**Remote-controlled demolition robot**

**Who needs it**
- An integrator of demolition equipment, who fits it to one customer's site: a building that is stripped room by room.
- It breaks concrete floors, walls and ceilings while the operator stands clear of the dust and falling pieces.

**Size and mass**
- Passes a door opening of 700 x 2,000 mm when folded.
- At most 950 kg with its tool.

**Work**
- Tool with its mounting: up to 105 kg.
- Chisel tip reaches 2.8 m out from the axis about which the arm turns, and 3.1 m above the floor.
- Works to 100° on either side of straight ahead without moving the carrier.
- Stays upright at full reach in all those directions, on a level floor.
- With the arm drawn in, presses the chisel on with 4 kN.

**Travel**
- 2 km/h on the level, over rubble, and up a 20° ramp.
- Can be lifted by the site's crane.

**What it must fit**
- Site supply: 400 V, three phases, 16 A. Drive power 7.5 kW.
- The customer's hydraulic breaker: flange 276 x 224 mm, eight M12 bolts at ±115 mm along it and ±32 and ±96 mm across it. It takes 15 to 26 L/min at 110 bar.

**Surroundings**
- Indoors, so no exhaust.
- Concrete dust, water spray, falling rubble.

**Safety**
- A stop on the machine and one with the operator.
- If the control link is lost, the machine stops and holds its load.

**Volume and cost**
- 60 a year.
- A mid-priced machine. Buyers compare price, but a day's standstill costs them more than a dearer part.
- Processes and suppliers are open.

**Design reasoning**

**What the brief asks of the machine**

The breaker needs oil, so the whole machine is hydraulic. The hard case is a 105 kg tool far out to one side of a carrier that is narrower than a door. I estimate 620 kg in carrier and turret and 130 kg in arms, cylinders and links.

**Decisions**

1. **Stance: tracks to travel, four legs to work.** A carrier of the full 700 mm width, standing on its tracks, resists with 620 x 9.81 x 0.35 = 2.1 kN m. At 2.8 m reach the tool's centre is 2.16 m out and tips it with 105 x 9.81 x 1.81 = 1.9 kN m, and the arm adds about 0.7. It falls over. So legs swing out square to the chassis and put the foot pins 546 mm from the middle. Each leg is 462 mm from hinge to foot pin. Its 50/30 cylinder pushes 35.3 kN at a lever of 66 mm, which lifts 35.3 x 66 / 406 = 5.7 kN at the foot. With the arm far out to one side, the two feet there carry nearly the whole weight, about 4.1 kN each. With the arm diagonally ahead, one foot takes an estimated 5 to 6.5 kN, which the locked cylinder has to hold.

2. **Power unit lengthwise, low in a tub.** A 7.5 kW motor, bell housing and 18 cm³ pump are about 800 mm long. Across the carrier they would not pass the door. Lengthwise, the motor's 300 mm flange sets the tub's inside width of 314. At 1,470 rpm the pump gives 18 x 1.47 = 26.5 L/min less a little leakage, near the top of the breaker's range. At 180 bar that would be 7.9 kW, so the pump has a power limiter. A foam baffle round the motor's cowl keeps fresh and warm air apart.

3. **Track drive.** Each wheel motor gives 360 N m at the track's 149 mm radius, so the pair pulls 4.8 kN. A 20° ramp needs 8.19 kN x (0.34 + 0.10 rolling) = 3.6 kN. Spring brakes hold the machine.

4. **Slew by ring and pinion.** A cylinder on a crank cannot give the 200° asked for. A four-point ball ring with 95 inner teeth and a 19-tooth pinion gives 5 to 1 and ±120°. The motor's 310 N m becomes 1,450 N m after friction. On a 10° side slope the stretched arm needs about 3.9 x sin 10° = 0.7 kN m. Both ring seats are milled recesses, and the lower one is cut in one set-up with the motor's pilot, which fixes the gears' centre distance.

5. **Three arm links, not two.** Two links and a tool joint fix one posture for each chisel place and angle. A third link lets the operator reach round an obstacle, for one more cylinder. The links are 555, 865 and 655 mm, and the chisel tip is 1,122 mm from the last pivot.

6. **Cylinder 2 stands on the turret.** On arm 1 it would add its mass and two more hoses to the shoulder. From the turret it forms a near parallelogram with arm 1, and the strokes alone end the elbow's travel. Stretched level, the load is about 2.9 kN m at the elbow and 3.9 at the shoulder.
   - Cylinder 2 (63/35) pushes 56 kN at 147 mm there: 8.2 kN m. Its lever never falls below 69 mm, which still gives 3.9.
   - Carrying that load, it also lifts about the shoulder with 1.3 kN m. Cylinder 1 (63/30) must add 2.6, and pulls 43.4 kN x 90 mm = 3.9.
   - Cylinder 3 gives at least 35.3 kN x 62 mm = 2.2 kN m. The wrist needs about 1.4.
   - Cylinder 4 works the tool through rockers and a link, with an estimated 1.1 kN m at least. The tool needs about 0.5.

7. **Arms 1 and 2 are shut boxes.** With the chisel held sideways, the slew twists arm 1 by an estimated 3.8 kN m at worst. In the shut box the shear is 3.8e6 / (2 x 86 x 63 x 6) = 58 MPa. The same plates with one web open would see about 900 MPa and yield. Arm 1 has 8 mm sides, arm 2 has 6 mm, and all webs are 6 mm, in S355.

8. **Joints that a site can grease.** Main pivots are 30 mm pins of 42CrMo4 in pairs of bronze bushes. Cylinder 2 loads its bushes with 56,100 / (2 x 30 x 30) = 31 MPa. An expander sleeve locks each greased pin in its fork, so the fork's bores don't wear.

9. **Tool mounting.** The breaker bolts to a 15 mm plate, on which two 20 mm cheeks stand. The bracket hooks over one pair of trunnions and swings home on the other. Two round 15° wedges draw it tight with one M12 nut, so one spanner frees the bracket.

10. **Stops and control.** Radio or a 20 m cable commands two valve driver boards. The machine's button and the receiver's stop relays act on a two-channel safety relay without the boards' software. It drops the motor and the valve supply. Counterbalance valves and spring brakes then hold every axis, and hose-burst cartridges guard the cylinders against a torn hose.

**How 60 a year are made**

- **Plate and sheet:** laser-cut, bent and welded. Casting patterns would not pay. Edges stand 6 mm past most inner plates for fillet welds. S235 serves for the tub's sides and floor, the legs and the guards, S355 for the tub's ends, the arms, the turret's base and cheeks and the outriggers, DC01 for hood and turret covers.
- **Bosses and collars:** turned, welded in, then bored in line.
- **Cylinders:** honed tube, chromed C45 rod, ductile-iron gland and piston. Two bores cover eight cylinders, so pistons and bases are shared.
- **Pins:** turned, induction-hardened, ground, zinc-plated.
- **Sprockets:** cut from 450 HB wear plate.
- **Bought:** motor, pump, valve banks, hydraulic motors, slewing ring, rotary union, track belts, cooler, bearings, bushes, seals, electrics and radio set.

**Hoses and leads**

- Oil and current reach the turret through a rotary union with a slip ring on the slew axis. It fills the turret base's one large opening, so rubble stays off the teeth.
- Arm hoses leave close behind the shoulder pin in a bow with slack for both joints, then run in spiral wrap.
- No hose bends tighter than about three diameters. Standard braided hoses ask for roughly twice that, so the tight corners need wider ways, elbows or a more flexible hose.

**Order of assembly**

1. Weld the tub and bolt on the outriggers with their legs.
2. Lower in the power unit and the chassis valves.
3. Fit the slew plate with motor, union and ring, then the rear floor with tank, cooler and cabinet.
4. Bolt on the track units and lay on the belts. Connect the hoses through the hand holes and close them.
5. Fit the deck, turret, arms, tool and side pods, and the hood last.

For service, the hand-hole covers come off with the tracks on. The front deck is split down the middle and draws out sideways from under the turret.

**Check against the brief**

- Door: met. 609 mm over the deck's screw heads. The folded arm's plates stand about 1,100 mm high.
- Mass: not shown. I estimate 835 kg with 85 kg of breaker and bracket. But the pieces alone add up to 856, and about 40 kg of oil and hoses and a 105 kg tool would make that some 915 of 950, before longer legs and a soft starter. Their mass is to be added, and the machine weighed. The track drive and the lifting bars have room for the extra 10%.
- Reach: met. 18 + 473 + 865 + 655 + 1,122 = 3,133 mm, against 2,800.
- Height: met, about 3,470 mm against 3,100.
- Working angle: met, ±120°, but the slew only creeps over the last 25° on each side.
- 105 kg tool: met for cylinder force at full reach. Fatigue is to be tested.
- Upright at full reach: missed. Over the side at 3.13 m I estimate 2.8 kN m tipping against 3.3 holding, a thin margin. The tool gives 2.0 of the 2.8, so it is 2.0 / (3.3 - 0.8) = 80% of the load that tips the machine, where excavator practice allows 75%, and the robot could fall on someone. Before release the legs must grow from 462 to about 510 mm, with longer cylinders, which brings it to about 67%. Still to be worked out is the cylinders' stroke, which has to fold the longer legs up and press their feet down on uneven ground. The model still has the 462 mm legs. The margin is then to be tested.
- 4 kN on the chisel: not shown. That is half the machine's weight, so how far out it can press before the feet nearest the chisel lift is to be worked out, then tested.
- Speed: met. 2.4 km/h takes 17 L/min. Over rubble: to be tested.
- Ramp: met for pull. Grip is to be tested.
- Crane: a 20 mm bar in each leg tip. With two bars carrying everything, each bends at 125 MPa. To be proof-loaded.
- Supply: missed. It takes about 15 A running, just inside 16, but the motor's direct start would draw about 7 x 15 = 105 A, which a 16 A fuse can't be trusted to carry. Before release it needs a soft starter, and room for it in the cabinet, whose rail is full. Still to be worked out are a larger cabinet or a second one (the gap between the cooler and the hood's side is under 40 mm, too narrow), the starter's heat in the shut cabinet, and its cables. The model has neither the starter nor the room for it. Its start on a 16 A fuse is to be tested.
- Breaker's flange (276 x 224 mm, eight M12) and oil flow: met. Its pressure: open. Its valve section relieves at 110 bar, and the hoses lose some of that, so the setting must rise by the loss, as the breaker's maker allows.
- No exhaust: met. Dust, spray and rubble: to be tested.
- Stops: provided. Response and holding are to be tested.
- Volume: the processes suit 60 a year. Cost: not costed.

**Weak spots**

- There are no position sensors on the arm. The operator can drive arm 3 or the tool into the legs or deck. It needs sensors with limits, or the buyer's agreement, which is still to be asked.
- The fold is no lower because cylinder 3 then lies against cylinder 2.
- The bracket's cheeks see an estimated 230 MPa at the tilt cylinder's full force. Their fatigue is to be worked out before release.
- The pod walls ring at an estimated 24 to 30 Hz, not far above the breaker's 11 to 18 blows a second, and twice that rate meets it. They must be stiffened or damped.

design.py (build123d, millimetres) builds the pieces and their assembly, and ends with product, the parts list, where each made piece names the folder of its shop programs. Its other words: bodies: what moves as one, the first standing still; joins: how the copies of a body hold; joints: a tree, each at 0 in the pose drawn; stops: copies that meet at the end of a range; loops: pins that close a linkage; couples: gears, screws, belts and cables; cables: drawn only; order: each copy with the way it comes from, and how far; show: about six seconds of the product at work; digs: goes into the ground; yearly: how many are made in a year; spec: the ratings, loads, sizes and flows of such a product; drives: what moves each axis; tools: tool points with their payload. Part 1 of 6:

FILE: design.py
"""Remote-controlled demolition robot: tracked carrier, four legs, slewing turret, three-part arm, hydraulic breaker.

Sizes are given in the robot's own frame: x forward from the slew axis, y to its left, z up from the floor.
A pair of numbers on a link is (along it, across it) from its pivot. ROBOT turns the whole into the product's frame.
"""
import functools
import math
from collections import defaultdict, namedtuple
from contextlib import contextmanager

from build123d import *


ROBOT = Rot(0, 0, -90)

# ---------------------------------------------------------------- chassis
TUB_REAR, TUB_FRONT, TUB_HALF, TUB_LOW, TUB_TOP = -825, 290, 163, 125, 500
TUB_T, TUB_R, TUB_FLANGE, TUB_END_T = 6, 8, 215, 12
LAND, WELD_PLAY = 6, 0.2  # a plate stands so far in from an edge, for its fillet weld; a hole is so much wider than what is welded into it
TUB_FLOOR = TUB_LOW + LAND + TUB_T
TUB_RAKE, TUB_CHIN = (70, 155), 222  # the nose rises inside the tracks' curve, so that they meet a step or ramp first
HAND_HOLE = [(118, 418), (262, 418), (262, 308), (216, 308), (118, 402)]  # to the valves, ahead of the track and under the deck's rim
HAND_SCREWS, COVER_LAP = [(128, 427), (252, 427), (252, 299), (147, 362)], 18
BELLY_HOLE, BELLY_X, BELLY_SCREW = (210, 220), -660, (114, 85)  # to the pump, the tank's valve, the wheel motors' ports and the cable clamp
BAFFLE_X, BAFFLE_T, AIR_SLOT, AIR_SLOT_Z = -70, 10, (12, 70), 440  # the motor's fan draws air in ahead of the baffle, and blows it out at the tub's rear
AIR_SLOTS_X = [*range(-30, 100, 20), *range(-790, -540, 20)]
FLANGE_BOLT_Y, SLEW_BOLTS_X, FLOOR_BOLTS_X = 192, (-220, -105, 105, 250), (-795, -560, -300)
PAD_XS, PAD_ZS, PAD_SIZE = (-365, -173), (150, 232), (60, 122, 25)
MOTOR_PAD, MOTOR_PAD_X, MOTOR_PAD_BOLT = (30, 146), 84, 55  # one stands on each side of a wheel motor
CLAMP_X, CLAMP, CLAMP_SCREW = -800, (30, 55, 38), 17  # it anchors the mains cable behind its gland
INLET_Z = TUB_FLOOR + CLAMP[2] / 2
SLEW_PLATE_REAR, SLEW_PLATE_T = -250, 16
FLOOR_REAR, FLOOR_FRONT, FLOOR_T = -885, -255, 8
FLOOR_TOP = TUB_TOP + FLOOR_T
TERMINAL_WAY = (-364, -228, 68)  # over the motor's terminal box

# ---------------------------------------------------------------- deck and hood
SKIN_T, SKIN_R = 3, 3
DECK_HALF, DECK_LOW, DECK_CREASE, DECK_TOP = 300, 438, 497, 566
DECK_REAR, DECK_SEAM, DECK_SHOULDER, DECK_NOSE, DECK_NOSE_HALF = -895, -390, 63, 311, 231
DECK_TOP_SHOULDER, DECK_TOP_NOSE = -30, 257
DECK_SCREWS_X, DECK_SCREWS_Z = (-850, -720, -355), (453, 545)
DECK_POST, DECK_INNER_POST, DECK_GAP = (225, 150), (-360, 90), 1
NOSE_PLATE, NOSE_PLATE_AT = (106, 62), (-130, 50)  # across the nose's facet, and up it from the crease
DECK_BOLTS = [(-360, y) for y in (260, -260)]
HOOD_REAR, HOOD_FRONT, HOOD_HALF, HOOD_R = -875, -432, 290, 12
HOOD_BASE_TOP, HOOD_BASE_SEAM = 735, -480
LID_T, LID_R, LID_LOW, LID_SHOULDER, LID_RIDGE, LID_TOP = 2.5, 20, 715, 823, -645, 890
LID_SCREWS_X, LID_SCREW_Z, LID_PLAY, LID_LEDGE_X = (-850, -460), 725, 0.5, -660
LID_HALF = HOOD_HALF + LID_PLAY
WELL_HALF, WELL_LOW, WELL_END = 75, 765, -620  # arm 1 folds back over it
STOP_Z, HAND_SLOT, HAND_SLOT_AT = 845, (110, 28), (160, 846)  # on the hood's rear
CONSOLE_SOCKET_AT = (28, 695)  # for the console's 20 m cable, beside the main switch
VENT, VENT_PITCH, HATCH, HATCH_Z, HATCH_SCREW, SWITCH_WINDOW = 12, 18, (264, 94), 621, (143, 32), 76

# ---------------------------------------------------------------- tracks
TRACK_Y, TRACK_WIDTH, TRACK_PITCH, TRACK_LINKS = 235, 130, 72, 34
SPROCKET, SPROCKET_TEETH, WHEEL_T = (-720, 210), 13, 20
TRACK_R = SPROCKET_TEETH * TRACK_PITCH / math.tau  # the cords' radius
WHEELBASE = (TRACK_LINKS - SPROCKET_TEETH) * TRACK_PITCH / 2
IDLER = (SPROCKET[0] + WHEELBASE, SPROCKET[1])
TRACK_INSIDE, TRACK_OUTSIDE, TRACK_LUG = 140, 158, 14
ROLLER_R, ROLLER_XS = 55, (-470, -260)
ROLLER_Z = SPROCKET[1] - TRACK_INSIDE + ROLLER_R
FRAME_REAR, FRAME_FRONT, FRAME_LOW, FRAME_TOP, FRAME_GAP = -550, 75, 105, 272, 78
FRAME_INNER_T, FRAME_OUTER_T, FRAME_NOSE = 8, 6, 28
FRAME_IN, FRAME_OUT = TRACK_Y - FRAME_GAP / 2, TRACK_Y + FRAME_GAP / 2
SIDE_COVER_Y, SIDE_COVER_SEAM, SIDE_SCREW_Y, SIDE_SCREWS_X = 292, -381, 257, (-520, -410, -330, 20)
YOKE_LENGTH, YOKE_HEIGHT, YOKE_T, YOKE_BACK_T, TENSION_X, TENSION_T = 156, 50, 6, 12, -188, 16
YOKE_PLAY, GUIDE_D, GUIDE_LENGTH = 1, 16, 12  # the yoke is clamped from outside only; a shoulder screw guides it in the inner wall
YOKE_WIDTH = FRAME_GAP - YOKE_PLAY
BEARING, BEARING_INSET, BEARING_SPACER, BEARING_SEAT, AXLE_D, IDLER_HUB_D = (25, 52, 15), 2.1, 2.5, 51.99, 24.98, 68  # 6205-2RS, tight in the wheel (M7)
IDLER_BACK, IDLER_AHEAD = 28, 8  # its travel: back to take the track off, ahead to tension it
WHEEL_MOTOR_PCD, SPROCKET_PCD, WHEEL_HUB_D, WHEEL_SPIGOT_D = 136, 146, 120, 110

# ---------------------------------------------------------------- legs
OUTRIGGER_XS, OUTRIGGER_NECK = (425, -960), 111
LEG_PIVOT, LEG_RAM_BASE, LEG_LENGTH, LEG_FOOT_Z = (140, 317), (115, 418), 462, 96
LEG_ANGLE = math.degrees(math.asin((LEG_FOOT_Z - LEG_PIVOT[1]) / LEG_LENGTH))
LEG_T, LEG_INSIDE, LEG_ROUND = 5, 48, 59
LEG_KNEE, LEG_TIP, LEG_TOE_OUT, LEG_HEEL = (225, 121), (514, 81), 67, (447, -LEG_ROUND)
CROSS_T, CROSS_INSIDE, CROSS_VALLEY = 8, 31, 392
DUCT, DUCT_WALL, DUCT_R, DUCT_Z = (140, 80), 6, 12, 325  # cooling air and hoses pass through it
OUTRIGGER_FLANGE_T, OUTRIGGER_BOLTS = 12, [(y, DUCT_Z + z) for y in (-56, 0, 56) for z in (-82, 82)]  # driven from outside, over and under the cross plates
GRILLE, GRILLE_SCREW = (184, 80), 82
LASHING_AT, LASHING_Z, LASHING_T, LASHING_D = (-84, 104), 342, 10, 28  # eyes behind the legs, for lashing down only
LIFTING_BAR = (490, 46)  # a crane's hooks take a bar in each leg's open tip; with the legs folded up these stand 400 over the centre of mass
LEG_DOWN, LEG_UP = 8, 115  # its swing
FOOT_IN, FOOT_OUT, FOOT_HALF, FOOT_T, FOOT_PAD_T = -68, 92, 69, 10, 36
LEG_GUARD_KNEE, LEG_GUARD_END, LEG_GUARD_TOP, LEG_GUARD_BROW, LEG_GUARD_SCREWS = 38, 288, 105, (-18, 63), (76, 100)

# ---------------------------------------------------------------- power unit
MOTOR_X, MOTOR_Z, MOTOR_FLANGE, MOTOR_SPIGOT, MOTOR_PCD, MOTOR_SHAFT = -395, 300, 300, 230, 265, (38, 80)  # IEC 132M B5
COWL_D, TERMINAL_BOX = 258, (-158, -40)
SAE_A_PILOT, SAE_A_BOLTS = 82.55, 106.4  # SAE A two-bolt face of pump and slew motor
CRADLE_T, CRADLE_HALF, CRADLE_RIB, BELL_LENGTH, BELL_FLANGE_T = 8, 138, (6, 55), 150, 14
BUFFER_D, BUFFER_H, BUFFER_Y, BUFFER_XS = 30, 30, 124, (-510, -200)
VALVE_X, VALVE_PITCH, VALVE_END, VALVE_HEIGHT, VALVE_TOP, VALVE_PORT = 203, 32, 25, 70, 82, 18
VALVE_Z = TUB_CHIN + LAND + TUB_T
TANK_REAR, TANK_FRONT, TANK_HALF, TANK_TOP, TANK_BASE_T = -712, -445, 255, 745, 4  # holds 29 L, and is filled with 25
TANK_BOLTS = [(x, y) for x in (-685, -470) for y in (-273, 273)]
FILTER_AT, FILLER_AT, STRAINER_AT, GAUGE_AT, TANK_SCREW = (-630, 170), (-630, -170), (-575, 0), (-655, 0), 40
DRAIN_AT, DRAIN_BOSS_D, DRAIN_THREAD = (-600, 236), 32, 16  # M16x1.5, reached between deck and track
TANK_WAY, TANK_FLANGE_D, TANK_FLANGE_T = 62, 100, 10
COOLER_AT, COOLER_SCREW, COOLER_PORT, RETURN_WAY = (-800, 145), 95, (62, -35), (-738, 110)
COOLER, COOLER_DUCT = (46, 212, 285), 46
CABINET_BACK, CABINET_DEPTH, CABINET_Y, CABINET_WIDTH, CABINET_HEIGHT, CABINET_T = -718, 125, -118, 274, 300, 4
DOOR_AT, DOOR_LIP, DOOR_SEAL = 129, 10, (10, 6)  # the box's edge squeezes the foam from 6 to 4
RAIL_AT, BOARD_AT, DOOR_POST_X, DOOR_POST_YS = 215, 85, 122, (75, 285)
RAIL_LENGTH = 236
DEVICES = {"Motor breaker": (45, 90, 85), "Contactor": (45, 80, 88), "Phase relay": (17.5, 90, 70), "Safety relay": (22.5, 100, 105), "Power supply": (63, 125, 113), "Mains terminal": (25, 50, 45)}
SWITCH_X = RAIL_LENGTH / 2 - 6 - DEVICES["Motor breaker"][0] / 2  # the breaker's shaft, from the cabinet's middle
AERIAL_AT, AERIAL_LENGTH = (45, 30), 150
CABINET_TOP_WAY, STOP_SOCKET_AT, CABINET_EARTH, FLOOR_EARTH = (98, -45), (98, -95), (110, 140), (-800, 29)
GROMMETS = {"Duct grommet": (25, DUCT_WALL), "Floor grommet": (36, FLOOR_T), "Aerial grommet": (25, LID_T)}  # hole and wall
ENTRIES = {"Entry plate": (64, FLOOR_T + CABINET_T), "Roof entry plate": (32, CABINET_T)}
ENTRY_WAYS = {"mains": (17, (0, -17)), "motor": (16, (-8, 12)), "valves": (10, (14, 0)), "link": (10, (-16, -6)), "earth": (5, (14, 16))}  # each cable has a membrane of its own
ROOF_WAYS = (5, 19, 6)  # lead, circle and count
BOARD, BOARD_T, BOARD_HOLE = (160, 100), 1.6, (74, 44)
TERMINALS = {"upper outputs": (8, 42), "lower outputs": (8, -42), "supply": (-56, 42), "link": (-56, -42), "inputs": (-72, 0)}  # the middle of each screw terminal

# ---------------------------------------------------------------- slew and turret
SLEW_MODULE, RING_TEETH, PINION_TEETH, PINION_WIDTH = 3, 95, 19, 38
PINION_X = SLEW_MODULE * (RING_TEETH - PINION_TEETH) / 2
RING_R, RACE_R, RING_OUTER_H, RING_LIFT, RING_TOP, RING_PILOT = 210, 177, 42, 7, 572, 2  # each ring sits in a milled recess, which centres it
SLEW_PLATE_TOP = TUB_TOP + SLEW_PLATE_T
RING_Z = SLEW_PLATE_TOP - RING_PILOT
RING_H = RING_TOP + RING_PILOT - RING_Z
OUTER_SEAT, INNER_SEAT, MESH_NIPPLE = (170, RING_R + 0.03), (145, RACE_R - 0.07), (138, 22)  # radii of the recesses; grease for the teeth
UNION_D, UNION_LOW, UNION_HIGH, UNION_PCD, UNION_PORT_Z = 80, 464, 560, 104, 482  # the rotary union on the slew axis
SPOOL_D, SPOOL_FLATS, SPOOL_TOP, SPOOL_PORT_Z = 56, 46, 626, 612
RING_OUTER_PCD, RING_INNER_PCD, RING_BOLTS = 396, 316, 12
SLEW_RANGE, SLEW_STOP_R, SLEW_STOP, SLEW_STOP_H = 120, 95, (50, 40), 40  # blocks inside the ring, which bear a blow at full speed
SLEW_SWITCH, SLEW_SWITCH_R, SLEW_SLOW, SWITCH_GAP, SWITCH_NUT_H = (12, 45), 88, 12, 3, 4  # each switch sees the turret's block for the last 25 degrees, where the slew only creeps
TURRET_T, CHEEK_T, CHEEK_INSIDE = 15, 10, 48
TURRET_TOP = RING_TOP + TURRET_T
POD_T, POD_Y, POD_SCREWS = 4, 98, [(-90, 178), (40, 183), (135, 150)]
POD_WALL_T, POD_WALL_R, POD_POST_AT = 6, 8, (108, 705)  # a spacer from the right cheek stays the wall that carries the valve bank
SKIRT_TOP, SKIRT_TAPER = 690, 0.84
SKIRT_PLAN = [(260, 100), (198, 206), (108, 264), (-148, 262), (-158, POD_Y + 0.3)]  # its rear end is welded to the pod's wall
COVER_T, COVER_Y, COVER_OUT, COVER_REAR, COVER_NOSE, COVER_SHOULDER = 2, 100, 272, -165, 268, 165
COVER_LOW, COVER_REAR_TOP, COVER_BROW, COVER_NOSE_TOP = 692, 928, (150, 903), 850
COVER_SCREWS_X, COVER_SCREW_Y, NOSE_SCREW, NOSE_TAB = (-110, 80), 118, (-52, -19), (16, 8)  # the nose screw's place is from the lamp's middle
LEDGE_X, LEDGE = -45, (150, 15)  # a cover that is leant on lands on the skirt with it
LAMP_ALONG, LAMP_Z, LAMP_SIZE, LAMP_DEPTH, LAMP_SET_BACK = 82, 770, 85, 45, 8
POD_GEAR_AT = (-10, 757)  # valve bank on the right, driver board on the left
LOW_WINDOW_Z, ARM_WINDOW_X = 640, -58  # ways for hoses

# ---------------------------------------------------------------- arm
# The shoulder stands so near cylinder 2's base that the strokes alone end the elbow's travel: it bends from 3 to 142 degrees, and both cylinders closed is the fold for transport
SHOULDER, RAM1_BASE, RAM2_BASE = (18, 680), (-147, 685), (173, 674)
ARM1_LENGTH, ARM1_ANGLE, ARM1_EAR = 555, 98, (567, 86)
ARM1_NOSE_R, ARM1_EAR_R, ARM1_KNEE, LIFT_LOBE_R = 44, 38, (415, -25), 35
ARM1_BACK_V, ARM1_BACK_BEND, ARM1_BACK_END, ARM1_FRONT_BEND, ARM1_RAKE = 44, 90, 504, 435, 45  # from its bend the front web rakes across to the back web, and shuts the box under the elbow
ARM2_LENGTH, ARM2_ANGLE, ARM2_LIFT_PIN, ARM2_RAM_PIN = 865, 27.5, (213, -68), (325, -83)
ARM3_LENGTH, ARM3_ANGLE, ARM3_PULL_PIN, ARM3_RAM_PIN, ARM3_ROCKER_PIN = 655, -40.5, (124, -92), (32, 87), (560, 0)
ARM_T, ARM_INSIDE, ARM2_T, ARM2_INSIDE, WEB_T, WEB_R = 8, 39, 6, 31, 6, 12
ARM2_CROWN, ARM2_ROOT_R, ARM2_NOSE_R, ARM2_BOTTOM_V = (230, 64), 40, 38, -30
BOX_VENT_D, ARM1_VENT, ARM2_VENT = 6, 120, 260  # each shut box has a vent for welding, this far along its lower web
LOOP_AT, COUPLER_AT, COUPLER_Y, COUPLER_V, SHIELD_V, SHIELD = 262, 545, 70, 36, 80, (200, 200)
GREASE_POINT = (-50, 66)  # on the coupler bracket, for the chisel's bush
ROCKER_LENGTH, ROCKER_RAM_PIN, ROCKER_T, PUSH_LINK = 212, (150, 40), 10, 162
ROCKER_TIE, ROCKER_TIE_D = (97, 30), 20
TOOL_ANGLE, HITCH_PIN, HITCH_T, BRACKET_T, HITCH_PLAY = -6, (139, -51), 15, 20, 0.3
BRACKET_INSIDE = CHEEK_INSIDE + HITCH_T + HITCH_PLAY
HOOK_DEPTH, SEAT_R, HOOK_SWING = 27, 30, 32  # the front horn, the rear seat, and how far the tool swings out of it
HITCH_LOCK, LOCK_DRAW = (35, -62), 1  # each seat lies so far under the lock pin, so that its wedge draws the bracket up
WEDGE_D, WEDGE_ANGLE, WEDGE_LENGTH, WEDGE_GAP, LOCK_SEAT = 29, 15, 22, 4, (44, 54, 4)  # the gap is the way left to take up wear
BREAKER_AT, BRACKET_BASE_T = (78, -133), 15
BREAKER_FLANGE, BREAKER_BOLTS = (276, 224, 26), [(x, y) for x in (-115, 115) for y in (-96, -32, 32, 96)]
CHISEL_D, CHISEL_TIP, CHISEL_TOP, CHISEL_FLOAT, RETAINER = 45, -986, -440, 30, (26, -517)
HAMMER_D, HAMMER_LENGTH, HAMMER_STROKE = 50, 250, 40

# ---------------------------------------------------------------- pins and bushes
PIVOT, PIN, PIN_PLAY, PIN_HEAD, PIN_FLOAT = 30, 25, 0.08, (40, 5), 0.5
BUSH = {PIN: (28, 25), PIVOT: (34, 30)}  # outside and length of the wrapped bush, ISO 3547
SLEEVE_LENGTH, SLEEVE_WALL, SLEEVE_DRAW = 12.5, (1, 2.3), 1.5  # a pin's expander sleeve, its thin and thick end, and the way left to draw it up
BOSS_D, EYE_D, EYE_FLAT, LARGE_EYE_FLAT = 52, 48, 20, 22
NARROW, MIDDLE, WIDE = 61, 77, 95  # lengths of eyes and bosses: 1 under their forks
COLLAR_H, COLLAR_SPIGOT = 7, 5
EAR = SKIN_T + 1  # what a guard's ear adds to a pin, each side
ARM_HALF, CHEEK_HALF, LEG_HALF = ARM_INSIDE + ARM_T + COLLAR_H, CHEEK_INSIDE + CHEEK_T + COLLAR_H, LEG_INSIDE + LEG_T + COLLAR_H
TOOL_HALF = BRACKET_INSIDE + BRACKET_T

# ---------------------------------------------------------------- cylinders, from the base pin
PRESSURE = 180  # bar
Ram = namedtuple("Ram", "bore rod closed stroke")
RAM1, RAM2, RAM3, RAM4, LEG_RAM = Ram(63, 30, 435, 270), Ram(63, 35, 470, 165), Ram(50, 30, 412, 272), Ram(50, 30, 402, 252), Ram(50, 30, 364, 182)
RAM_WALL, TUBE_START, RAM_FLOOR, PISTON_BACK, PISTON_LENGTH, ROD_TAIL = 5, 30, 41, 52, 24, 20
PISTON_FRONT, PISTON_THREAD, TAIL_PITCH = PISTON_BACK + PISTON_LENGTH, 16, 1.5
TAIL_RING, TAIL_RING_SEAT = 2, (23.2, 2.7)  # cord and counterbore of the O-ring between rod and piston: 20% squeeze
GLAND_NOSE, GLAND_SEAT, GLAND_INSIDE, GLAND_LENGTH, GLAND_PITCH = 8, 19, 33, 38, 1.5
ROD_SEAL_AT, ROD_SEAL_GROOVE, WIPER_AT, WIPER_GROOVE, GLAND_RING_AT = 19, 6.5, 30.5, 5, 11.5  # the wiper's housing is ISO 6195 A
PORT_AT, PORT_THREAD, PORT_PITCH, PORT_TAP = 49.5, 13.16, 1.337, 26  # G1/4, ISO 1179-1, tapped deep for a hose-burst cartridge under the hose's stud
PORT_HEX, PORT_LENGTH, PORT_RISE, PORT_HOLE = 25, 39, 15, 7  # the boss lies along the tube, clear of the base's seam; its mouth is so high that the stud turns clear of the weld
GUARD_INNER, GUARD_OUTER, STAY_T, STAY_SCREW, BELLY_STAY_SCREW = 48, 52, 12, 58, 132

# ---------------------------------------------------------------- hoses and leads
WORK_D, MAIN_D, TOOL_D, SUCTION_D, MAINS_D, HARNESS_D, LEAD_D = 12, 16, 26, 32, 17, 10, 5
SIGNAL_D, DRAIN_D, GREASE_D, EARTH_D, WRAP_D, BUNDLE_Y, GAP_Y = 8, 10, 8, 5, 42, 98, 80
LANE_YS, LANE_ZS, LANE_REAR, LANE_FRONT = (72, 88, 106, 123, 141), (459, 481), -560, -30  # the lanes over the motor
LANES = {**{(s, k, layer): WORK_D for s in (1, -1) for k in (1, 2) for layer in (0, 1)}, **{(s, 0, 0): SIGNAL_D for s in (1, -1)}, (1, 3, 0): SIGNAL_D,
         **{(s, k, layer): d for s, k, d in ((1, 4, MAIN_D), (-1, 3, HARNESS_D)) for layer in (0, 1)}}  # side, place and layer of each hose and cable

CLEAR = {4: 4.5, 6: 6.6, 8: 9, 10: 11, 12: 13.5}  # clearance holes, ISO 273
PITCH = {4: 0.7, 5: 0.8, 6: 1, 8: 1.25, 10: 1.5, 12: 1.75, 16: 2, 20: 2.5}
CLINCH_D = 8.7  # hole for a self-clinching nut M6
SIDES = (1, -1)


# ================================================================ sketching and sheet-metal tools
Lobe = namedtuple("Lobe", "centre r")


def polar(r, angle, origin=(0, 0)):
    return (origin[0] + r * math.cos(math.radians(angle)), origin[1] + r * math.sin(math.radians(angle)))


def heading(a, b):
    return math.degrees(math.atan2(b[1] - a[1], b[0] - a[0]))


def on_link(origin, angle, point):
    return polar(point[1], angle + 90, polar(point[0], angle, origin))


def bolt_circle(pcd, count, first=0, centre=(0, 0)):
    return [polar(pcd / 2, first + 360 * k / count, centre) for k in range(count)]


def corners(x, y):
    return [(a * x, b * y) for a in SIDES for b in SIDES]


def outline(*nodes):
    """A face through corners (x, y), rounded corners (x, y, r) and Lobes, round which the edge wraps."""
    nodes = [(Vector(*n.centre), n.r, 0) if isinstance(n, Lobe) else (Vector(n[0], n[1]), 0, n[2] if len(n) > 2 else 0) for n in nodes]
    if sum(a[0].cross(b[0]).Z for a, b in zip(nodes, nodes[1:] + nodes[:1])) < -1e-6:
        nodes.reverse()
    lines = []
    for (a, ra, _), (b, rb, _) in zip(nodes, nodes[1:] + nodes[:1]):
        out = (b - a).normalized().rotate(Axis.Z, -math.degrees(math.acos((ra - rb) / (b - a).length)))
        lines.append([a + out * ra, b + out * rb, out.rotate(Axis.Z, 90)])
    for k, (_, _, r) in enumerate(nodes):
        back = r * math.tan(math.radians(lines[k - 1][2].get_angle(lines[k][2])) / 2)
        lines[k - 1][1] -= lines[k - 1][2] * back
        lines[k][0] += lines[k][2] * back
    edges = []
    for (start, end, way), (following, _, _) in zip(lines, lines[1:] + lines[:1]):
        edges.append(Edge.make_line(start, end))
        if (following - end).length > 1e-6:
            edges.append(Edge.make_tangent_arc(end, way, following))
    return Face(Wire(edges))


def oblong(x0, x1, y0, y1, r=0):
    return outline((x0, y0, r), (x1, y0, r), (x1, y1, r), (x0, y1, r))


def centred(width, height, r=0, at=(0, 0)):
    return oblong(at[0] - width / 2, at[0] + width / 2, at[1] - height / 2, at[1] + height / 2, r)


def slot(a, b, width):
    return outline(Lobe(a, width / 2), Lobe(b, width / 2))


def half_section(*nodes):
    """The section of a turned piece, (diameter, z) or (diameter, z, chamfer), for a revolve about Z."""
    points, plain = [], [Vector(n[0] / 2, n[1]) for n in nodes]
    for k, node in enumerate(nodes):
        ways = [(plain[j % len(plain)] - plain[k]).normalized() * node[2] for j in (k - 1, k + 1)] if len(node) > 2 else [Vector()]
        points += [tuple(plain[k] + way)[:2] for way in ways]
    return Plane.XZ * outline(*points)


def cut(faces, plane=Plane.XY, depth=60):
    """Windows through the piece being built, square to the plane and to depth on both sides of it."""
    add([Solid.extrude(plane.offset(-depth) * face, plane.z_dir * 2 * depth) for face in faces], mode=Mode.SUBTRACT)


def drill(d, points, plane=Plane.XY, depth=60):
    cut([Pos(*p) * Face(Wire.make_circle(d / 2)) for p in points], plane, depth)


def rounds(d, z0, z1, points=((0, 0),), plane=Plane.XY, mode=Mode.ADD):
    add([Solid.make_cylinder(d / 2, z1 - z0, Plane(plane.from_local_coords((*p, z0)), plane.x_dir, plane.z_dir)) for p in points], mode=mode)


def block(face, z0, z1, plane=Plane.XY, mode=Mode.ADD):
    add(Solid.extrude(plane.offset(z0) * face, plane.z_dir * (z1 - z0)), mode=mode)


def drill_point(d):
    return d / 2 / math.tan(math.radians(59))


def front(y):
    """The plane at y whose own x and y are the robot's x and z."""
    return Plane((0, y, 0), (1, 0, 0), (0, -1, 0))


def band(path, low, high, plane=Plane.XY):
    """Panels of a strip that follows path in the plane, from low to high; the sheet lies to the left of the path."""
    return [[tuple(plane.from_local_coords(p)) for p in ((*a, low), (*b, low), (*b, high), (*a, high))] for a, b in zip(path, path[1:])]


def folded(panels, t, r, relief=0):
    """A sheet of thickness t behind flat panels of (x, y, z) or (x, y, z, corner radius), the first anticlockwise from outside.
    Each panel is bent, with inside radius r, from the earlier one that shares most edge with it; other shared edges are seams."""
    panels = [[(Vector(*p[:3]), p[3] if len(p) > 3 else 0) for p in panel] for panel in panels]
    sides = lambda i: [(a[0], b[0]) for a, b in zip(panels[i], panels[i][1:] + panels[i][:1])]
    same = lambda a, b: (a - b).length < 1e-6
    normal = lambda i: sum((a.cross(b) for a, b in sides(i)), Vector()).normalized()
    meets = lambda i: [((b - a).length, j, m, k, same(a, c)) for j in range(i) for m, (a, b) in enumerate(sides(j)) for k, (c, d) in enumerate(sides(i))
                       if same(a, c) and same(b, d) or same(a, d) and same(b, c)]
    back, bends = defaultdict(float), []
    for i in range(1, len(panels)):
        if max(meets(i))[4]:
            panels[i].reverse()
        for n, (_, j, m, k, _) in enumerate(sorted(meets(i), reverse=True)):
            a, b = sides(j)[m]
            turn, outside = normal(j).get_angle(normal(i)), (b - a).cross(normal(j)).dot(normal(i)) > 0
            back[j, m] = back[i, k] = math.tan(math.radians(turn) / 2) * (t if n else r + t * outside) + 0.2 * bool(n)
            if n == 0:
                bends.append((j, m, i, k, turn, outside))
    solids, ends = [], {}
    for i, panel in enumerate(panels):
        up, nodes = normal(i), []
        ways = [(b - a).normalized() for a, b in sides(i)]
        for k, (point, radius) in enumerate(panel):
            j = (k - 1) % len(panel)
            sine = ways[j].cross(ways[k]).dot(up)
            if abs(sine) < 1e-6:
                ends[i, j, 1], ends[i, k, 0] = point + up.cross(ways[j]) * back[i, j], point + up.cross(ways[k]) * back[i, k]
            else:
                ends[i, j, 1] = ends[i, k, 0] = point + (ways[k] * back[i, j] - ways[j] * back[i, k]) / sine
            nodes += [(ends[i, j, 1], radius)] + [(ends[i, k, 0], 0)] * (not same(ends[i, j, 1], ends[i, k, 0]))
        plane = Plane(panel[0][0], ways[0], up)
        solids.append(Solid.extrude(plane * outline(*[(*tuple(plane.to_local_coords(p))[:2], radius) for p, radius in nodes]), up * -t))
    for j, m, i, k, turn, outside in bends:
        start, up, way = ends[j, m, 0], normal(j), (ends[j, m, 1] - ends[j, m, 0]).normalized()
        a = start + way * (max(0, (ends[i, k, 1] - start).dot(way)) + relief)
        b = start + way * (min((ends[j, m, 1] - start).length, (ends[i, k, 0] - start).dot(way)) - relief)
        section = Face(Wire.make_polygon([a, b, b - up * t, a - up * t]))
        solids.append(Solid.revolve(section, turn, Axis(a + up * (-r - t if outside else r), up.cross(normal(i)))))
    return solids[0].fuse(*solids[1:], tol=1e-5).clean()


def channel(x0, x1, half, top, flange):
    """Panels of a channel along x, open downward: its web from x0 to x1, and flanges through (x, z) from the x1 end back."""
    web = [(x0, -half, top), (x1, -half, top), (x1, half, top), (x0, half, top)]
    return [web] + [[(x0, s * half, top), (x1, s * half, top), *[(p[0], s * half, *p[1:]) for p in flange]] for s in SIDES]


def tray(x0, x1, y0, y1, top, low):
    """Panels of a box that is open downward."""
    rim = [(x0, y0), (x1, y0), (x1, y1), (x0, y1)]
    return [[(*p, top) for p in rim]] + [[(*a, top), (*b, top), (*b, low), (*a, low)] for a, b in zip(rim, rim[1:] + rim[:1])]


def teeth(count, tip, root, thinned):
    """The outline of involute teeth of the slew module at 20 degrees, with a tooth on +x."""
    pitch = SLEW_MODULE * count / 2
    base = pitch * math.cos(math.radians(20))
    roll = lambda r: math.degrees(math.sqrt(max((r / base) ** 2 - 1, 0)) - math.acos(min(base / r, 1)))
    half = lambda r: 90 / count - math.degrees(thinned / 2 / pitch) + roll(pitch) - roll(r)
    foot, edges = max(base, root), []
    for k in range(count):
        at = 360 * k / count
        for s in SIDES:
            edges.append(Edge.make_three_point_arc(*[polar(r, at + s * half(r)) for r in (foot, (foot + tip) / 2 - 0.4, tip)]))
            if foot > root:
                edges.append(Edge.make_line(polar(root, at + s * half(foot)), polar(foot, at + s * half(foot))))
        edges.append(Edge.make_three_point_arc(*[polar(tip, at + s * half(tip)) for s in (-1, 0, 1)]))
        edges.append(Edge.make_three_point_arc(*[polar(root, at + a) for a in (half(foot), 180 / count, 360 / count - half(foot))]))
    return Face(Wire(edges))


def mirrored(part):
    with BuildPart() as other:
        add(mirror(part, Plane.XZ, mode=Mode.PRIVATE))
    return other.part


# ================================================================ chassis
def make_tub_side_left():
    top, (a, b) = TUB_TOP - TUB_T, [x + 3 for x in TUB_RAKE]
    _, flange = band([(TUB_HALF, TUB_LOW), (TUB_HALF, top), (TUB_FLANGE, top)], TUB_REAR, TUB_FRONT, Plane.YZ)
    wall = [(x, TUB_HALF, z) for x, z in ((TUB_REAR, TUB_LOW), (TUB_REAR, top), (TUB_FRONT, top), (TUB_FRONT, TUB_CHIN), (b, TUB_CHIN), (a, TUB_LOW))]
    with BuildPart() as side:
        add(folded([wall, flange], TUB_T, TUB_R))
        drill(106, [SPROCKET], front(TUB_HALF))  # the wheel motor's tail
        cut([outline(*[(*p, 10) for p in HAND_HOLE])] + [centred(*AIR_SLOT, 5, (x, AIR_SLOT_Z)) for x in AIR_SLOTS_X], front(TUB_HALF), 10)
        drill(6, HAND_SCREWS, front(TUB_HALF), 10)
        drill(CLEAR[12], [(x, FLANGE_BOLT_Y) for x in SLEW_BOLTS_X], Plane.XY.offset(TUB_TOP))
        drill(CLEAR[8], [(x, FLANGE_BOLT_Y) for x in FLOOR_BOLTS_X], Plane.XY.offset(TUB_TOP))
    return side.part


def make_tub_side_right():
    return mirrored(make_tub_side_left())


def make_tub_cover():
    """Fresh air comes in through it."""
    (x0, top), (x1, _), (_, low) = HAND_HOLE[:3]
    with BuildPart() as cover:
        with BuildSketch():
            add(outline(*HAND_HOLE))
            offset(amount=COVER_LAP)
        extrude(amount=COVER_T)
        cut([slot((max(x0 + 10, x0 + top - z - 2), z), (x1 - 10, z), VENT) for z in range(low + 10, top, VENT_PITCH)])
        drill(CLEAR[6], HAND_SCREWS)
    return cover.part


BELLY_SCREWS = [(BELLY_X + x, y) for x, y in corners(*BELLY_SCREW)]


def make_belly_cover():
    with BuildPart() as cover:
        extrude(centred(*[v + 2 * COVER_LAP + 8 for v in BELLY_HOLE], 20, (BELLY_X, 0)), POD_T)
        drill(CLEAR[8], BELLY_SCREWS)
        drill(20, [(BELLY_X, 0)])  # a drain
    return cover.part


def make_baffle():
    """Closed-cell foam between the motor's cowl and the tub; it is slit down to each lane's hole."""
    half = TUB_HALF - TUB_T - 0.5
    with BuildPart() as baffle:
        extrude(oblong(-half, half, TUB_FLOOR + 0.5, TUB_TOP - 0.5, 8), BAFFLE_T)
        drill(COWL_D, [(0, MOTOR_Z)])
        for (s, k, layer), d in LANES.items():
            drill(d, [(s * LANE_YS[k], LANE_ZS[layer])])
    return baffle.part


def valve_screws(sections):
    return corners((sections * VALVE_PITCH + VALVE_END) / 2, 28)


CLAMP_SCREWS = [(CLAMP_X, s * CLAMP_SCREW) for s in SIDES]


def make_tub_floor():
    path = [(TUB_REAR, TUB_LOW + LAND), (TUB_RAKE[0], TUB_LOW + LAND), (TUB_RAKE[1], TUB_CHIN + LAND), (TUB_FRONT, TUB_CHIN + LAND)]
    with BuildPart() as floor:
        add(folded(band(path, TUB_T - TUB_HALF, TUB_HALF - TUB_T, Plane.XZ), TUB_T, TUB_R))
        drill(CLEAR[8], [(x, s * BUFFER_Y) for x in BUFFER_XS for s in SIDES] + [(VALVE_X + b, a) for a, b in valve_screws(7)], depth=TUB_TOP)
        drill(8, CLAMP_SCREWS, depth=TUB_TOP)
        cut([centred(*BELLY_HOLE, 30, (BELLY_X, 0))], depth=TUB_TOP)
        drill(8, BELLY_SCREWS, depth=TUB_TOP)
        drill(30, [(20, 0)], depth=TUB_TOP)  # a drain
    return floor.part


def tub_end(low, inlet):
    """It laps half of each wall's edge, for a corner weld, and so stays 10 from the track."""
    half = TUB_HALF - TUB_T / 2
    with BuildPart() as end:
        extrude(oblong(-half, half, low, TUB_TOP - TUB_T - TUB_R, 8), TUB_END_T)
        cut([duct_section(DUCT_WALL)])
        drill(12, OUTRIGGER_BOLTS)
        if inlet:
            drill(25, [(0, INLET_Z)])  # M25x1.5 for the cable gland
    return end.part


def make_tub_front():
    return tub_end(TUB_CHIN, inlet=False)


def make_tub_rear():
    return tub_end(TUB_LOW - LAND, inlet=True)


def make_track_pad():
    with BuildPart() as pad:
        extrude(centred(*PAD_SIZE[:2], 10, (0, sum(PAD_ZS) / 2)), PAD_SIZE[2])
        drill(12, [(0, z) for z in PAD_ZS])
    return pad.part


def make_motor_pad():
    with BuildPart() as pad:
        extrude(centred(*MOTOR_PAD, 8), PAD_SIZE[2])
        drill(12, [(0, s * MOTOR_PAD_BOLT) for s in SIDES])
    return pad.part


UNION_SCREWS = bolt_circle(UNION_PCD, 4, 45)
SLEW_SWITCHES = [polar(SLEW_SWITCH_R, s * (180 - SLEW_RANGE + SLEW_SLOW)) for s in SIDES]
FLOOR_POSTS = DECK_BOLTS + [(DECK_INNER_POST[0], s * DECK_INNER_POST[1]) for s in SIDES]


def terminal_way():
    rear, nose, half = TERMINAL_WAY
    return oblong(rear, nose, -half, half, 8)


def slew_plate_blank():
    with BuildPart() as plate:
        extrude(oblong(SLEW_PLATE_REAR, TUB_FRONT - 10, -TUB_FLANGE, TUB_FLANGE, 20), SLEW_PLATE_T)
        drill(UNION_D + 0.6, [(0, 0)])
        cut([terminal_way()])
        drill(SLEW_SWITCH[0] + 0.5, SLEW_SWITCHES)
        drill(SAE_A_PILOT + 0.05, [(PINION_X, 0)])
        drill(CLEAR[12], [(PINION_X, s * SAE_A_BOLTS / 2) for s in SIDES])
        drill(12, bolt_circle(RING_OUTER_PCD, RING_BOLTS, 15) + [(x, s * FLANGE_BOLT_Y) for x in SLEW_BOLTS_X for s in SIDES])
        drill(8, [(DECK_POST[0], s * DECK_POST[1]) for s in SIDES] + UNION_SCREWS)
    return plate.part


def ring_seat(radii, z):
    """Sinks the recess for a slewing ring, from z upward."""
    inside, outside_d = [2 * r for r in radii]
    revolve(half_section((inside, z), (outside_d, z), (outside_d, z + RING_PILOT), (inside, z + RING_PILOT)), Axis.Z, mode=Mode.SUBTRACT)


def make_slew_plate():
    with BuildPart() as plate:
        add(slew_plate_blank())
        ring_seat(OUTER_SEAT, SLEW_PLATE_T - RING_PILOT)
    return plate.part


CABINET_SCREWS = [(CABINET_BACK - 75, CABINET_Y + y) for y in (-112, 112)]
CABINET_ENTRY = (CABINET_BACK - 70, CABINET_Y + 35)
COOLER_SCREWS = [(COOLER_AT[0], COOLER_AT[1] + s * COOLER_SCREW) for s in SIDES]
FLOOR_HALF = DECK_HALF - SKIN_T - FLOOR_T


def make_rear_floor():
    with BuildPart() as floor:
        extrude(oblong(FLOOR_REAR, FLOOR_FRONT, -FLOOR_HALF, FLOOR_HALF), FLOOR_T)
        drill(8, TANK_BOLTS + FLOOR_POSTS + [(x, s * FLANGE_BOLT_Y) for x in FLOOR_BOLTS_X for s in SIDES])
        drill(CLEAR[6], CABINET_SCREWS + COOLER_SCREWS)
        drill(6, [FLOOR_EARTH])
        drill(TANK_FLANGE_D + 20, [STRAINER_AT])
        drill(DRAIN_BOSS_D + 14, [DRAIN_AT])
        drill(ENTRIES["Entry plate"][0], [CABINET_ENTRY])
        drill(GROMMETS["Floor grommet"][0], [RETURN_WAY])
        cut([terminal_way()])
    return floor.part


def make_floor_side():
    with BuildPart() as side:
        extrude(oblong(FLOOR_REAR, FLOOR_FRONT, DECK_LOW + 2, DECK_TOP - 9, 5), FLOOR_T)
        drill(8, [(x, z) for x in DECK_SCREWS_X for z in DECK_SCREWS_Z])
    return side.part


def make_cooler_duct():
    """One half of it; it leads the cooler's hot air to the rear vents, and keeps it from the fan"""
    half, top = COOLER[1] / 2, COOLER[2]
    with BuildPart() as duct:
        add(folded(band([(half, 0), (half, top), (0, top)], -COOLER_DUCT / 2, COOLER_DUCT / 2, Plane.YZ), SKIN_T, SKIN_R))
    return duct.part


# ================================================================ deck and hood
def make_front_deck_left():
    """The deck is parted on the middle line, so that each half draws out sideways from under the turret."""
    top_half = DECK_HALF - (DECK_TOP_NOSE - DECK_TOP_SHOULDER) * (DECK_HALF - DECK_NOSE_HALF) / (DECK_NOSE - DECK_SHOULDER)
    seam, middle = DECK_SEAM + DECK_GAP / 2, DECK_GAP / 2
    top = [(seam, middle), (DECK_TOP_NOSE, middle), (DECK_TOP_NOSE, top_half), (DECK_TOP_SHOULDER, DECK_HALF), (seam, DECK_HALF)]
    rim = [(DECK_NOSE, middle), (DECK_NOSE, DECK_NOSE_HALF), (DECK_SHOULDER, DECK_HALF)]
    flank = [(x, DECK_HALF, z) for x, z in ((seam, DECK_TOP), (DECK_TOP_SHOULDER, DECK_TOP), (DECK_SHOULDER, DECK_CREASE), (DECK_SHOULDER, DECK_LOW), (seam, DECK_LOW))]
    facets = [[(*top[k + 1], DECK_TOP), (*top[k + 2], DECK_TOP), (*rim[k + 1], DECK_CREASE), (*rim[k], DECK_CREASE)] for k in range(2)]
    with BuildPart() as deck:
        add(folded([[(*p, DECK_TOP) for p in top], flank, *facets, *band(rim, DECK_LOW, DECK_CREASE)], SKIN_T, SKIN_R, relief=1.5))
        drill(2 * RING_R + 10, [(0, 0)], Plane.XY.offset(DECK_TOP), 10)
        drill(CLEAR[8], [DECK_POST, DECK_INNER_POST, DECK_BOLTS[0]], Plane.XY.offset(DECK_TOP), 10)
        drill(CLEAR[8], [(x, z) for x in DECK_SCREWS_X if x > DECK_SEAM for z in DECK_SCREWS_Z], front(0), 400)
    return deck.part


def make_front_deck_right():
    return mirrored(make_front_deck_left())


def make_nose_plate():
    """The type plate, blank."""
    with BuildPart() as plate:
        extrude(centred(*NOSE_PLATE, 3), COVER_T)
    return plate.part


def make_rear_deck():
    top, right, _, left, rear = tray(DECK_REAR, DECK_SEAM - 0.5, -DECK_HALF, DECK_HALF, DECK_TOP, DECK_LOW)
    with BuildPart() as deck:
        add(folded([top, right, left, rear], SKIN_T, SKIN_R))
        cut([oblong(HOOD_REAR + 4, HOOD_FRONT - 9, -TANK_HALF - 7, TANK_HALF + 7, 6)], Plane.XY.offset(DECK_TOP), 10)
        drill(CLEAR[8], [(x, z) for x in DECK_SCREWS_X if x < DECK_SEAM for z in DECK_SCREWS_Z], front(0), 400)
    return deck.part


def vents(middle, width, lowest, rows):
    """Two columns of slots"""
    return [slot((middle + s * VENT, z), (middle + s * (width - VENT) / 2, z), VENT) for s in SIDES for z in range(lowest, lowest + rows * VENT_PITCH, VENT_PITCH)]


HATCH_SCREWS = [(CABINET_Y + y, HATCH_Z + z) for y, z in corners(*HATCH_SCREW)]
SWITCH_AT = (CABINET_Y + SWITCH_X, FLOOR_TOP + RAIL_AT)
AERIAL = (CABINET_BACK - CABINET_DEPTH / 2 - AERIAL_AT[1], CABINET_Y + AERIAL_AT[0])


def make_hood_base():
    plan = [(HOOD_BASE_SEAM, HOOD_HALF), (HOOD_REAR, HOOD_HALF), (HOOD_REAR, -HOOD_HALF), (HOOD_BASE_SEAM, -HOOD_HALF)]
    with BuildPart() as base:
        add(folded(band(plan, DECK_TOP, HOOD_BASE_TOP), SKIN_T, HOOD_R))
        cut(vents(COOLER_AT[1], 200, 586, 7), Plane.YZ.offset(HOOD_REAR), 10)
        cut([centred(*HATCH, 6, (CABINET_Y, HATCH_Z)), centred(SWITCH_WINDOW, SWITCH_WINDOW, 6, SWITCH_AT)], Plane.YZ.offset(HOOD_REAR), 10)
        drill(CLINCH_D, HATCH_SCREWS, Plane.YZ.offset(HOOD_REAR), 10)
        drill(16.5, [CONSOLE_SOCKET_AT], Plane.YZ.offset(HOOD_REAR), 10)  # M12 panel connector, IEC 61076-2-101, with an M16 neck
        drill(CLINCH_D, [(LID_SCREWS_X[0], LID_SCREW_Z)], front(0), 400)
    return base.part


def make_rear_hatch():
    """Fresh air comes in through it, and behind it a driver reaches the cabinet door's lower screws"""
    with BuildPart() as hatch:
        extrude(centred(2 * HATCH_SCREW[0] + 18, HATCH[1] + 12, 8, (CABINET_Y, HATCH_Z)), COVER_T)
        cut(vents(CABINET_Y, 252, HATCH_Z - 2 * VENT_PITCH, 5))
        drill(CLEAR[6], HATCH_SCREWS)
    return hatch.part


def make_hood_front():
    plan = [(HOOD_BASE_SEAM, -HOOD_HALF), (HOOD_FRONT, -HOOD_HALF), (HOOD_FRONT, HOOD_HALF), (HOOD_BASE_SEAM, HOOD_HALF)]
    with BuildPart() as base:
        add(folded(band(plan, DECK_TOP, HOOD_BASE_TOP), SKIN_T, HOOD_R))
        drill(CLINCH_D, [(LID_SCREWS_X[1], LID_SCREW_Z)], front(0), 400)
    return base.part


LID_PATH = [(HOOD_FRONT + LID_T + 0.5, LID_LOW), (HOOD_FRONT + LID_T + 0.5, LID_SHOULDER), (LID_RIDGE, LID_TOP), (HOOD_REAR - LID_T - 0.5, LID_TOP), (HOOD_REAR - LID_T - 0.5, LID_LOW)]
LID_SLOPE = heading(LID_PATH[1], LID_PATH[2])
WELL_TOP = polar((WELL_END - LID_PATH[1][0]) / math.cos(math.radians(LID_SLOPE)), LID_SLOPE, LID_PATH[1])
WELL_FLOOR = [(HOOD_FRONT + 0.5, WELL_LOW), polar(LID_T, LID_SLOPE + 90, WELL_TOP)]


def make_hood_top():
    with BuildPart() as top:
        add(folded(band(LID_PATH, -LID_HALF, LID_HALF, Plane.XZ), LID_T, LID_R))
        cut([outline((HOOD_FRONT + 20, WELL_LOW), (HOOD_FRONT + 20, LID_TOP), polar(9, LID_SLOPE - 90, WELL_TOP), polar(9, LID_SLOPE + 90, WELL_TOP), (HOOD_FRONT - 20, WELL_LOW))], Plane.XZ, WELL_HALF)
        cut(vents(COOLER_AT[1], 200, 744, 3) + vents(-175, 180, 762, 4), Plane.YZ.offset(HOOD_REAR), 10)  # out from the cooler, and in
        cut([centred(SWITCH_WINDOW, SWITCH_WINDOW, 6, SWITCH_AT)] + [centred(*HAND_SLOT, 13, (s * HAND_SLOT_AT[0], HAND_SLOT_AT[1])) for s in SIDES], Plane.YZ.offset(HOOD_REAR), 10)
        drill(GROMMETS["Aerial grommet"][0], [AERIAL], Plane.XY.offset(LID_TOP), 10)
        drill(22.3, [(0, STOP_Z)], Plane.YZ.offset(HOOD_REAR), 10)  # 22 mm stop button, IEC 60947-5-1
    return top.part

def make_hood_side():
    with BuildPart() as side:
        extrude(outline(LID_PATH[0], *[(*p, LID_R + LID_T) for p in LID_PATH[1:4]], LID_PATH[4]), LID_T)
        drill(CLEAR[6], [(x, LID_SCREW_Z) for x in LID_SCREWS_X])
    return side.part


def make_well_cheek():
    low, high = WELL_FLOOR
    shoulder = (low[0], LID_SHOULDER - LID_T * math.tan(math.radians(LID_SLOPE - 90) / 2))
    with BuildPart() as cheek:
        extrude(outline((low[0], low[1] - 12), (*shoulder, LID_R), high, (high[0], high[1] - 12)), LID_T)
    return cheek.part


def make_well_floor():
    with BuildPart() as floor:
        extrude(oblong(2, math.dist(*WELL_FLOOR) - 2, -WELL_HALF, WELL_HALF), LID_T)
    return floor.part


# ================================================================ tank and cabinet
TANK_LOW, TANK_SCREWS = FLOOR_TOP + TANK_BASE_T, bolt_circle(2 * TANK_SCREW, 4, 45)


def make_tank_shell():
    path = [(TANK_HALF, TANK_LOW), (TANK_HALF, TANK_TOP), (-TANK_HALF, TANK_TOP), (-TANK_HALF, TANK_LOW)]
    with BuildPart() as shell:
        add(folded(band(path, TANK_REAR, TANK_FRONT, Plane.YZ), SKIN_T, SKIN_R))
        drill(TANK_WAY + 8, [FILTER_AT, FILLER_AT, GAUGE_AT], Plane.XY.offset(TANK_TOP), 10)
    return shell.part


def make_tank_end():
    half, top = TANK_HALF - SKIN_T, TANK_TOP - SKIN_T
    with BuildPart() as end:
        extrude(outline((half, TANK_LOW), (half, top, SKIN_R), (-half, top, SKIN_R), (-half, TANK_LOW)), SKIN_T)
    return end.part


def make_tank_base():
    with BuildPart() as base:
        extrude(oblong(TANK_REAR - 5, TANK_FRONT + 5, -TANK_HALF - 31, TANK_HALF + 31, 8), TANK_BASE_T)
        drill(CLEAR[8], TANK_BOLTS)
        drill(TANK_WAY + 8, [STRAINER_AT])
        drill(DRAIN_THREAD + 4, [DRAIN_AT])
    return base.part


def make_drain_boss():
    with BuildPart() as boss_ring:
        rounds(DRAIN_BOSS_D, 0, FLOOR_T)
        drill(DRAIN_THREAD, [(0, 0)])
    return boss_ring.part


def make_tank_flange():
    """Welded on round both its rims, so that the tank's wall shuts its tapped holes."""
    with BuildPart() as flange:
        rounds(TANK_FLANGE_D, 0, TANK_FLANGE_T)
        drill(TANK_WAY, [(0, 0)])
        drill(6, TANK_SCREWS)
    return flange.part


BOARD_SCREWS = corners(*BOARD_HOLE)
DOOR_POSTS = [(s * DOOR_POST_X, y) for s in SIDES for y in DOOR_POST_YS]
RAIL_SCREWS = [(s * 60, RAIL_AT) for s in SIDES]
RECEIVER_SCREWS = [(s * 68, -CABINET_DEPTH / 2) for s in SIDES]


def make_cabinet():
    """x across, y up from its bottom, the back's outside on z = 0."""
    with BuildPart() as box:
        add(folded(tray(-CABINET_WIDTH / 2, CABINET_WIDTH / 2, 0, CABINET_HEIGHT, 0, -CABINET_DEPTH), CABINET_T, CABINET_T))
        drill(4, [(x, BOARD_AT + y) for x, y in BOARD_SCREWS] + RAIL_SCREWS, depth=10)
        drill(CLINCH_D, DOOR_POSTS + [(-CABINET_EARTH[0], CABINET_EARTH[1])], depth=10)
        drill(CLINCH_D, [(y - CABINET_Y, x - CABINET_BACK) for x, y in CABINET_SCREWS], front(0), 10)
        drill(ENTRIES["Entry plate"][0], [(CABINET_ENTRY[1] - CABINET_Y, CABINET_ENTRY[0] - CABINET_BACK)], front(0), 10)
        drill(CLINCH_D, RECEIVER_SCREWS, front(CABINET_HEIGHT), 10)
        drill(ENTRIES["Roof entry plate"][0], [CABINET_TOP_WAY], front(CABINET_HEIGHT), 10)
        drill(16, [STOP_SOCKET_AT], front(CABINET_HEIGHT), 10)  # M16x1.5
    return box.part


def make_cabinet_door():
    """Its inside is on z = 0; its lips go over the box's top and sides."""
    half = CABINET_WIDTH / 2 + 1.5 + COVER_T
    face, _, *lips = tray(-half, half, 0.5, CABINET_HEIGHT + 1.5 + COVER_T, COVER_T, -DOOR_LIP)
    with BuildPart() as door:
        add(folded([face, *lips], COVER_T, COVER_T))
        drill(CLEAR[6], DOOR_POSTS)
        drill(22.3, [(-SWITCH_X, RAIL_AT)])  # the main switch's handle, IEC 60947-5-1
    return door.part


def make_door_seal():
    width, thick = DOOR_SEAL
    with BuildPart() as seal:
        block(oblong(0.5 - CABINET_WIDTH / 2, CABINET_WIDTH / 2 - 0.5, 0.5, CABINET_HEIGHT - 0.5, 6), -thick, 0)
        cut([oblong(width - 1 - CABINET_WIDTH / 2, CABINET_WIDTH / 2 + 1 - width, width - 1, CABINET_HEIGHT + 1 - width)])
    return seal.part


def make_driver_board():
    with BuildPart() as board:
        extrude(centred(*BOARD), BOARD_T)
        drill(4.3, BOARD_SCREWS)
    return board.part


DRIVER_LID, DRIVER_POSTS, LID_ENTRY, LID_SEAL_GAP = (216, 124, 47), [(s * 93, 0) for s in SIDES], (150, 34), 2
LID_WAYS = {"link": (10, (-56, 18)), "valves": (10, (8, 18)), "left lamp": (5, (26, 26)), "right lamp": (5, (-10, 26)), "sensor": (5, (-38, 26))}  # cable, and its place along and above the wall


def make_driver_lid():
    length, width, height = DRIVER_LID
    with BuildPart() as lid:
        add(folded(tray(-length / 2, length / 2, -width / 2, width / 2, height, LID_SEAL_GAP), COVER_T, COVER_T))
        drill(CLEAR[4], DRIVER_POSTS, Plane.XY.offset(height), 10)
        cut([centred(LID_ENTRY[0], 2 * LID_ENTRY[1])], front(-width / 2), 10)  # the harness enters from below, through a split entry frame
    return lid.part


def make_lid_seal():
    """A foam frame, squeezed from 3 to 2, with the block that seals round each cable."""
    length, width, _ = DRIVER_LID
    with BuildPart() as seal:
        extrude(centred(length + 6, width + 6, 4), LID_SEAL_GAP + 1)
        cut([centred(length - 10, width - 10)])
        block(oblong(-LID_ENTRY[0] / 2 - 0.5, LID_ENTRY[0] / 2 + 0.5, -width / 2 - 3, 5 - width / 2), 0, LID_ENTRY[1] + 0.5)
        for d, p in LID_WAYS.values():
            drill(d, [p], front(-width / 2), 10)
    return seal.part


def make_cradle_plate():
    low = TUB_FLOOR + BUFFER_H + CRADLE_T - MOTOR_Z
    with BuildPart() as plate:
        extrude(outline((-CRADLE_HALF, low), (CRADLE_HALF, low), (CRADLE_HALF, 142, 60), (-CRADLE_HALF, 142, 60)), CRADLE_T)
        drill(MOTOR_SPIGOT + 6, [(0, 0)])  # clear of the bell housing, which centres on the motor by itself
        drill(CLEAR[12], bolt_circle(MOTOR_PCD, 4, 45))
    return plate.part


def make_cradle_rail():
    with BuildPart() as rail:
        extrude(oblong(BUFFER_XS[0] - 22, BUFFER_XS[1] + 22, -22, 22, 8), CRADLE_T)
        drill(CLEAR[8], [(x, 0) for x in BUFFER_XS])
    return rail.part


def make_cradle_rib():
    (a, b), (t, height) = BUFFER_XS, CRADLE_RIB
    with BuildPart() as rib:
        extrude(outline((a - 14, 0), (b + 14, 0), (b + 14, 16, 5), (MOTOR_X + 30, height, 20), (MOTOR_X - 45, height, 20), (a - 14, 16, 5)), t)
    return rib.part


# ================================================================ tracks
IDLER_SLOT, GUIDE_SLOT = [slot((IDLER[0] - IDLER_BACK, IDLER[1]), (IDLER[0] + IDLER_AHEAD, IDLER[1]), width) for width in (CLEAR[12], GUIDE_D + 0.4)]
MOTOR_BOLTS = [(SPROCKET[0] + x, SPROCKET[1] + z) for x, z in corners(MOTOR_PAD_X, MOTOR_PAD_BOLT)]
FRAME_BOLTS = [(x, z) for x in PAD_XS for z in PAD_ZS]
ROLLERS = [(x, ROLLER_Z) for x in ROLLER_XS]


def make_track_inner_wall():
    top = FRAME_TOP + LAND
    with BuildPart() as wall:
        extrude(outline(Lobe(SPROCKET, 116), (FRAME_REAR - 20, FRAME_LOW), (FRAME_FRONT, FRAME_LOW, 20), (FRAME_FRONT, top, 20), (FRAME_REAR - 20, top)), FRAME_INNER_T)
        drill(WHEEL_SPIGOT_D + 0.5, [SPROCKET])
        drill(CLEAR[10], bolt_circle(WHEEL_MOTOR_PCD, 4, 45, SPROCKET))
        drill(CLEAR[12], FRAME_BOLTS + MOTOR_BOLTS + ROLLERS)
        cut([GUIDE_SLOT])
    return wall.part


def track_angle(x0, x1, inner, outer, top, nose):
    """Panels of an angle along the left track: its top from inner to outer, and its wall, which runs on by nose."""
    wall = [(x0, top), (x1, top), *([(x1 + nose, top - nose), (x1 + nose, FRAME_LOW, 15)] if nose else [(x1, FRAME_LOW)]), (x0, FRAME_LOW)]
    return [[(x0, inner, top), (x1, inner, top), (x1, outer, top), (x0, outer, top)], [(p[0], outer, *p[1:]) for p in wall]]
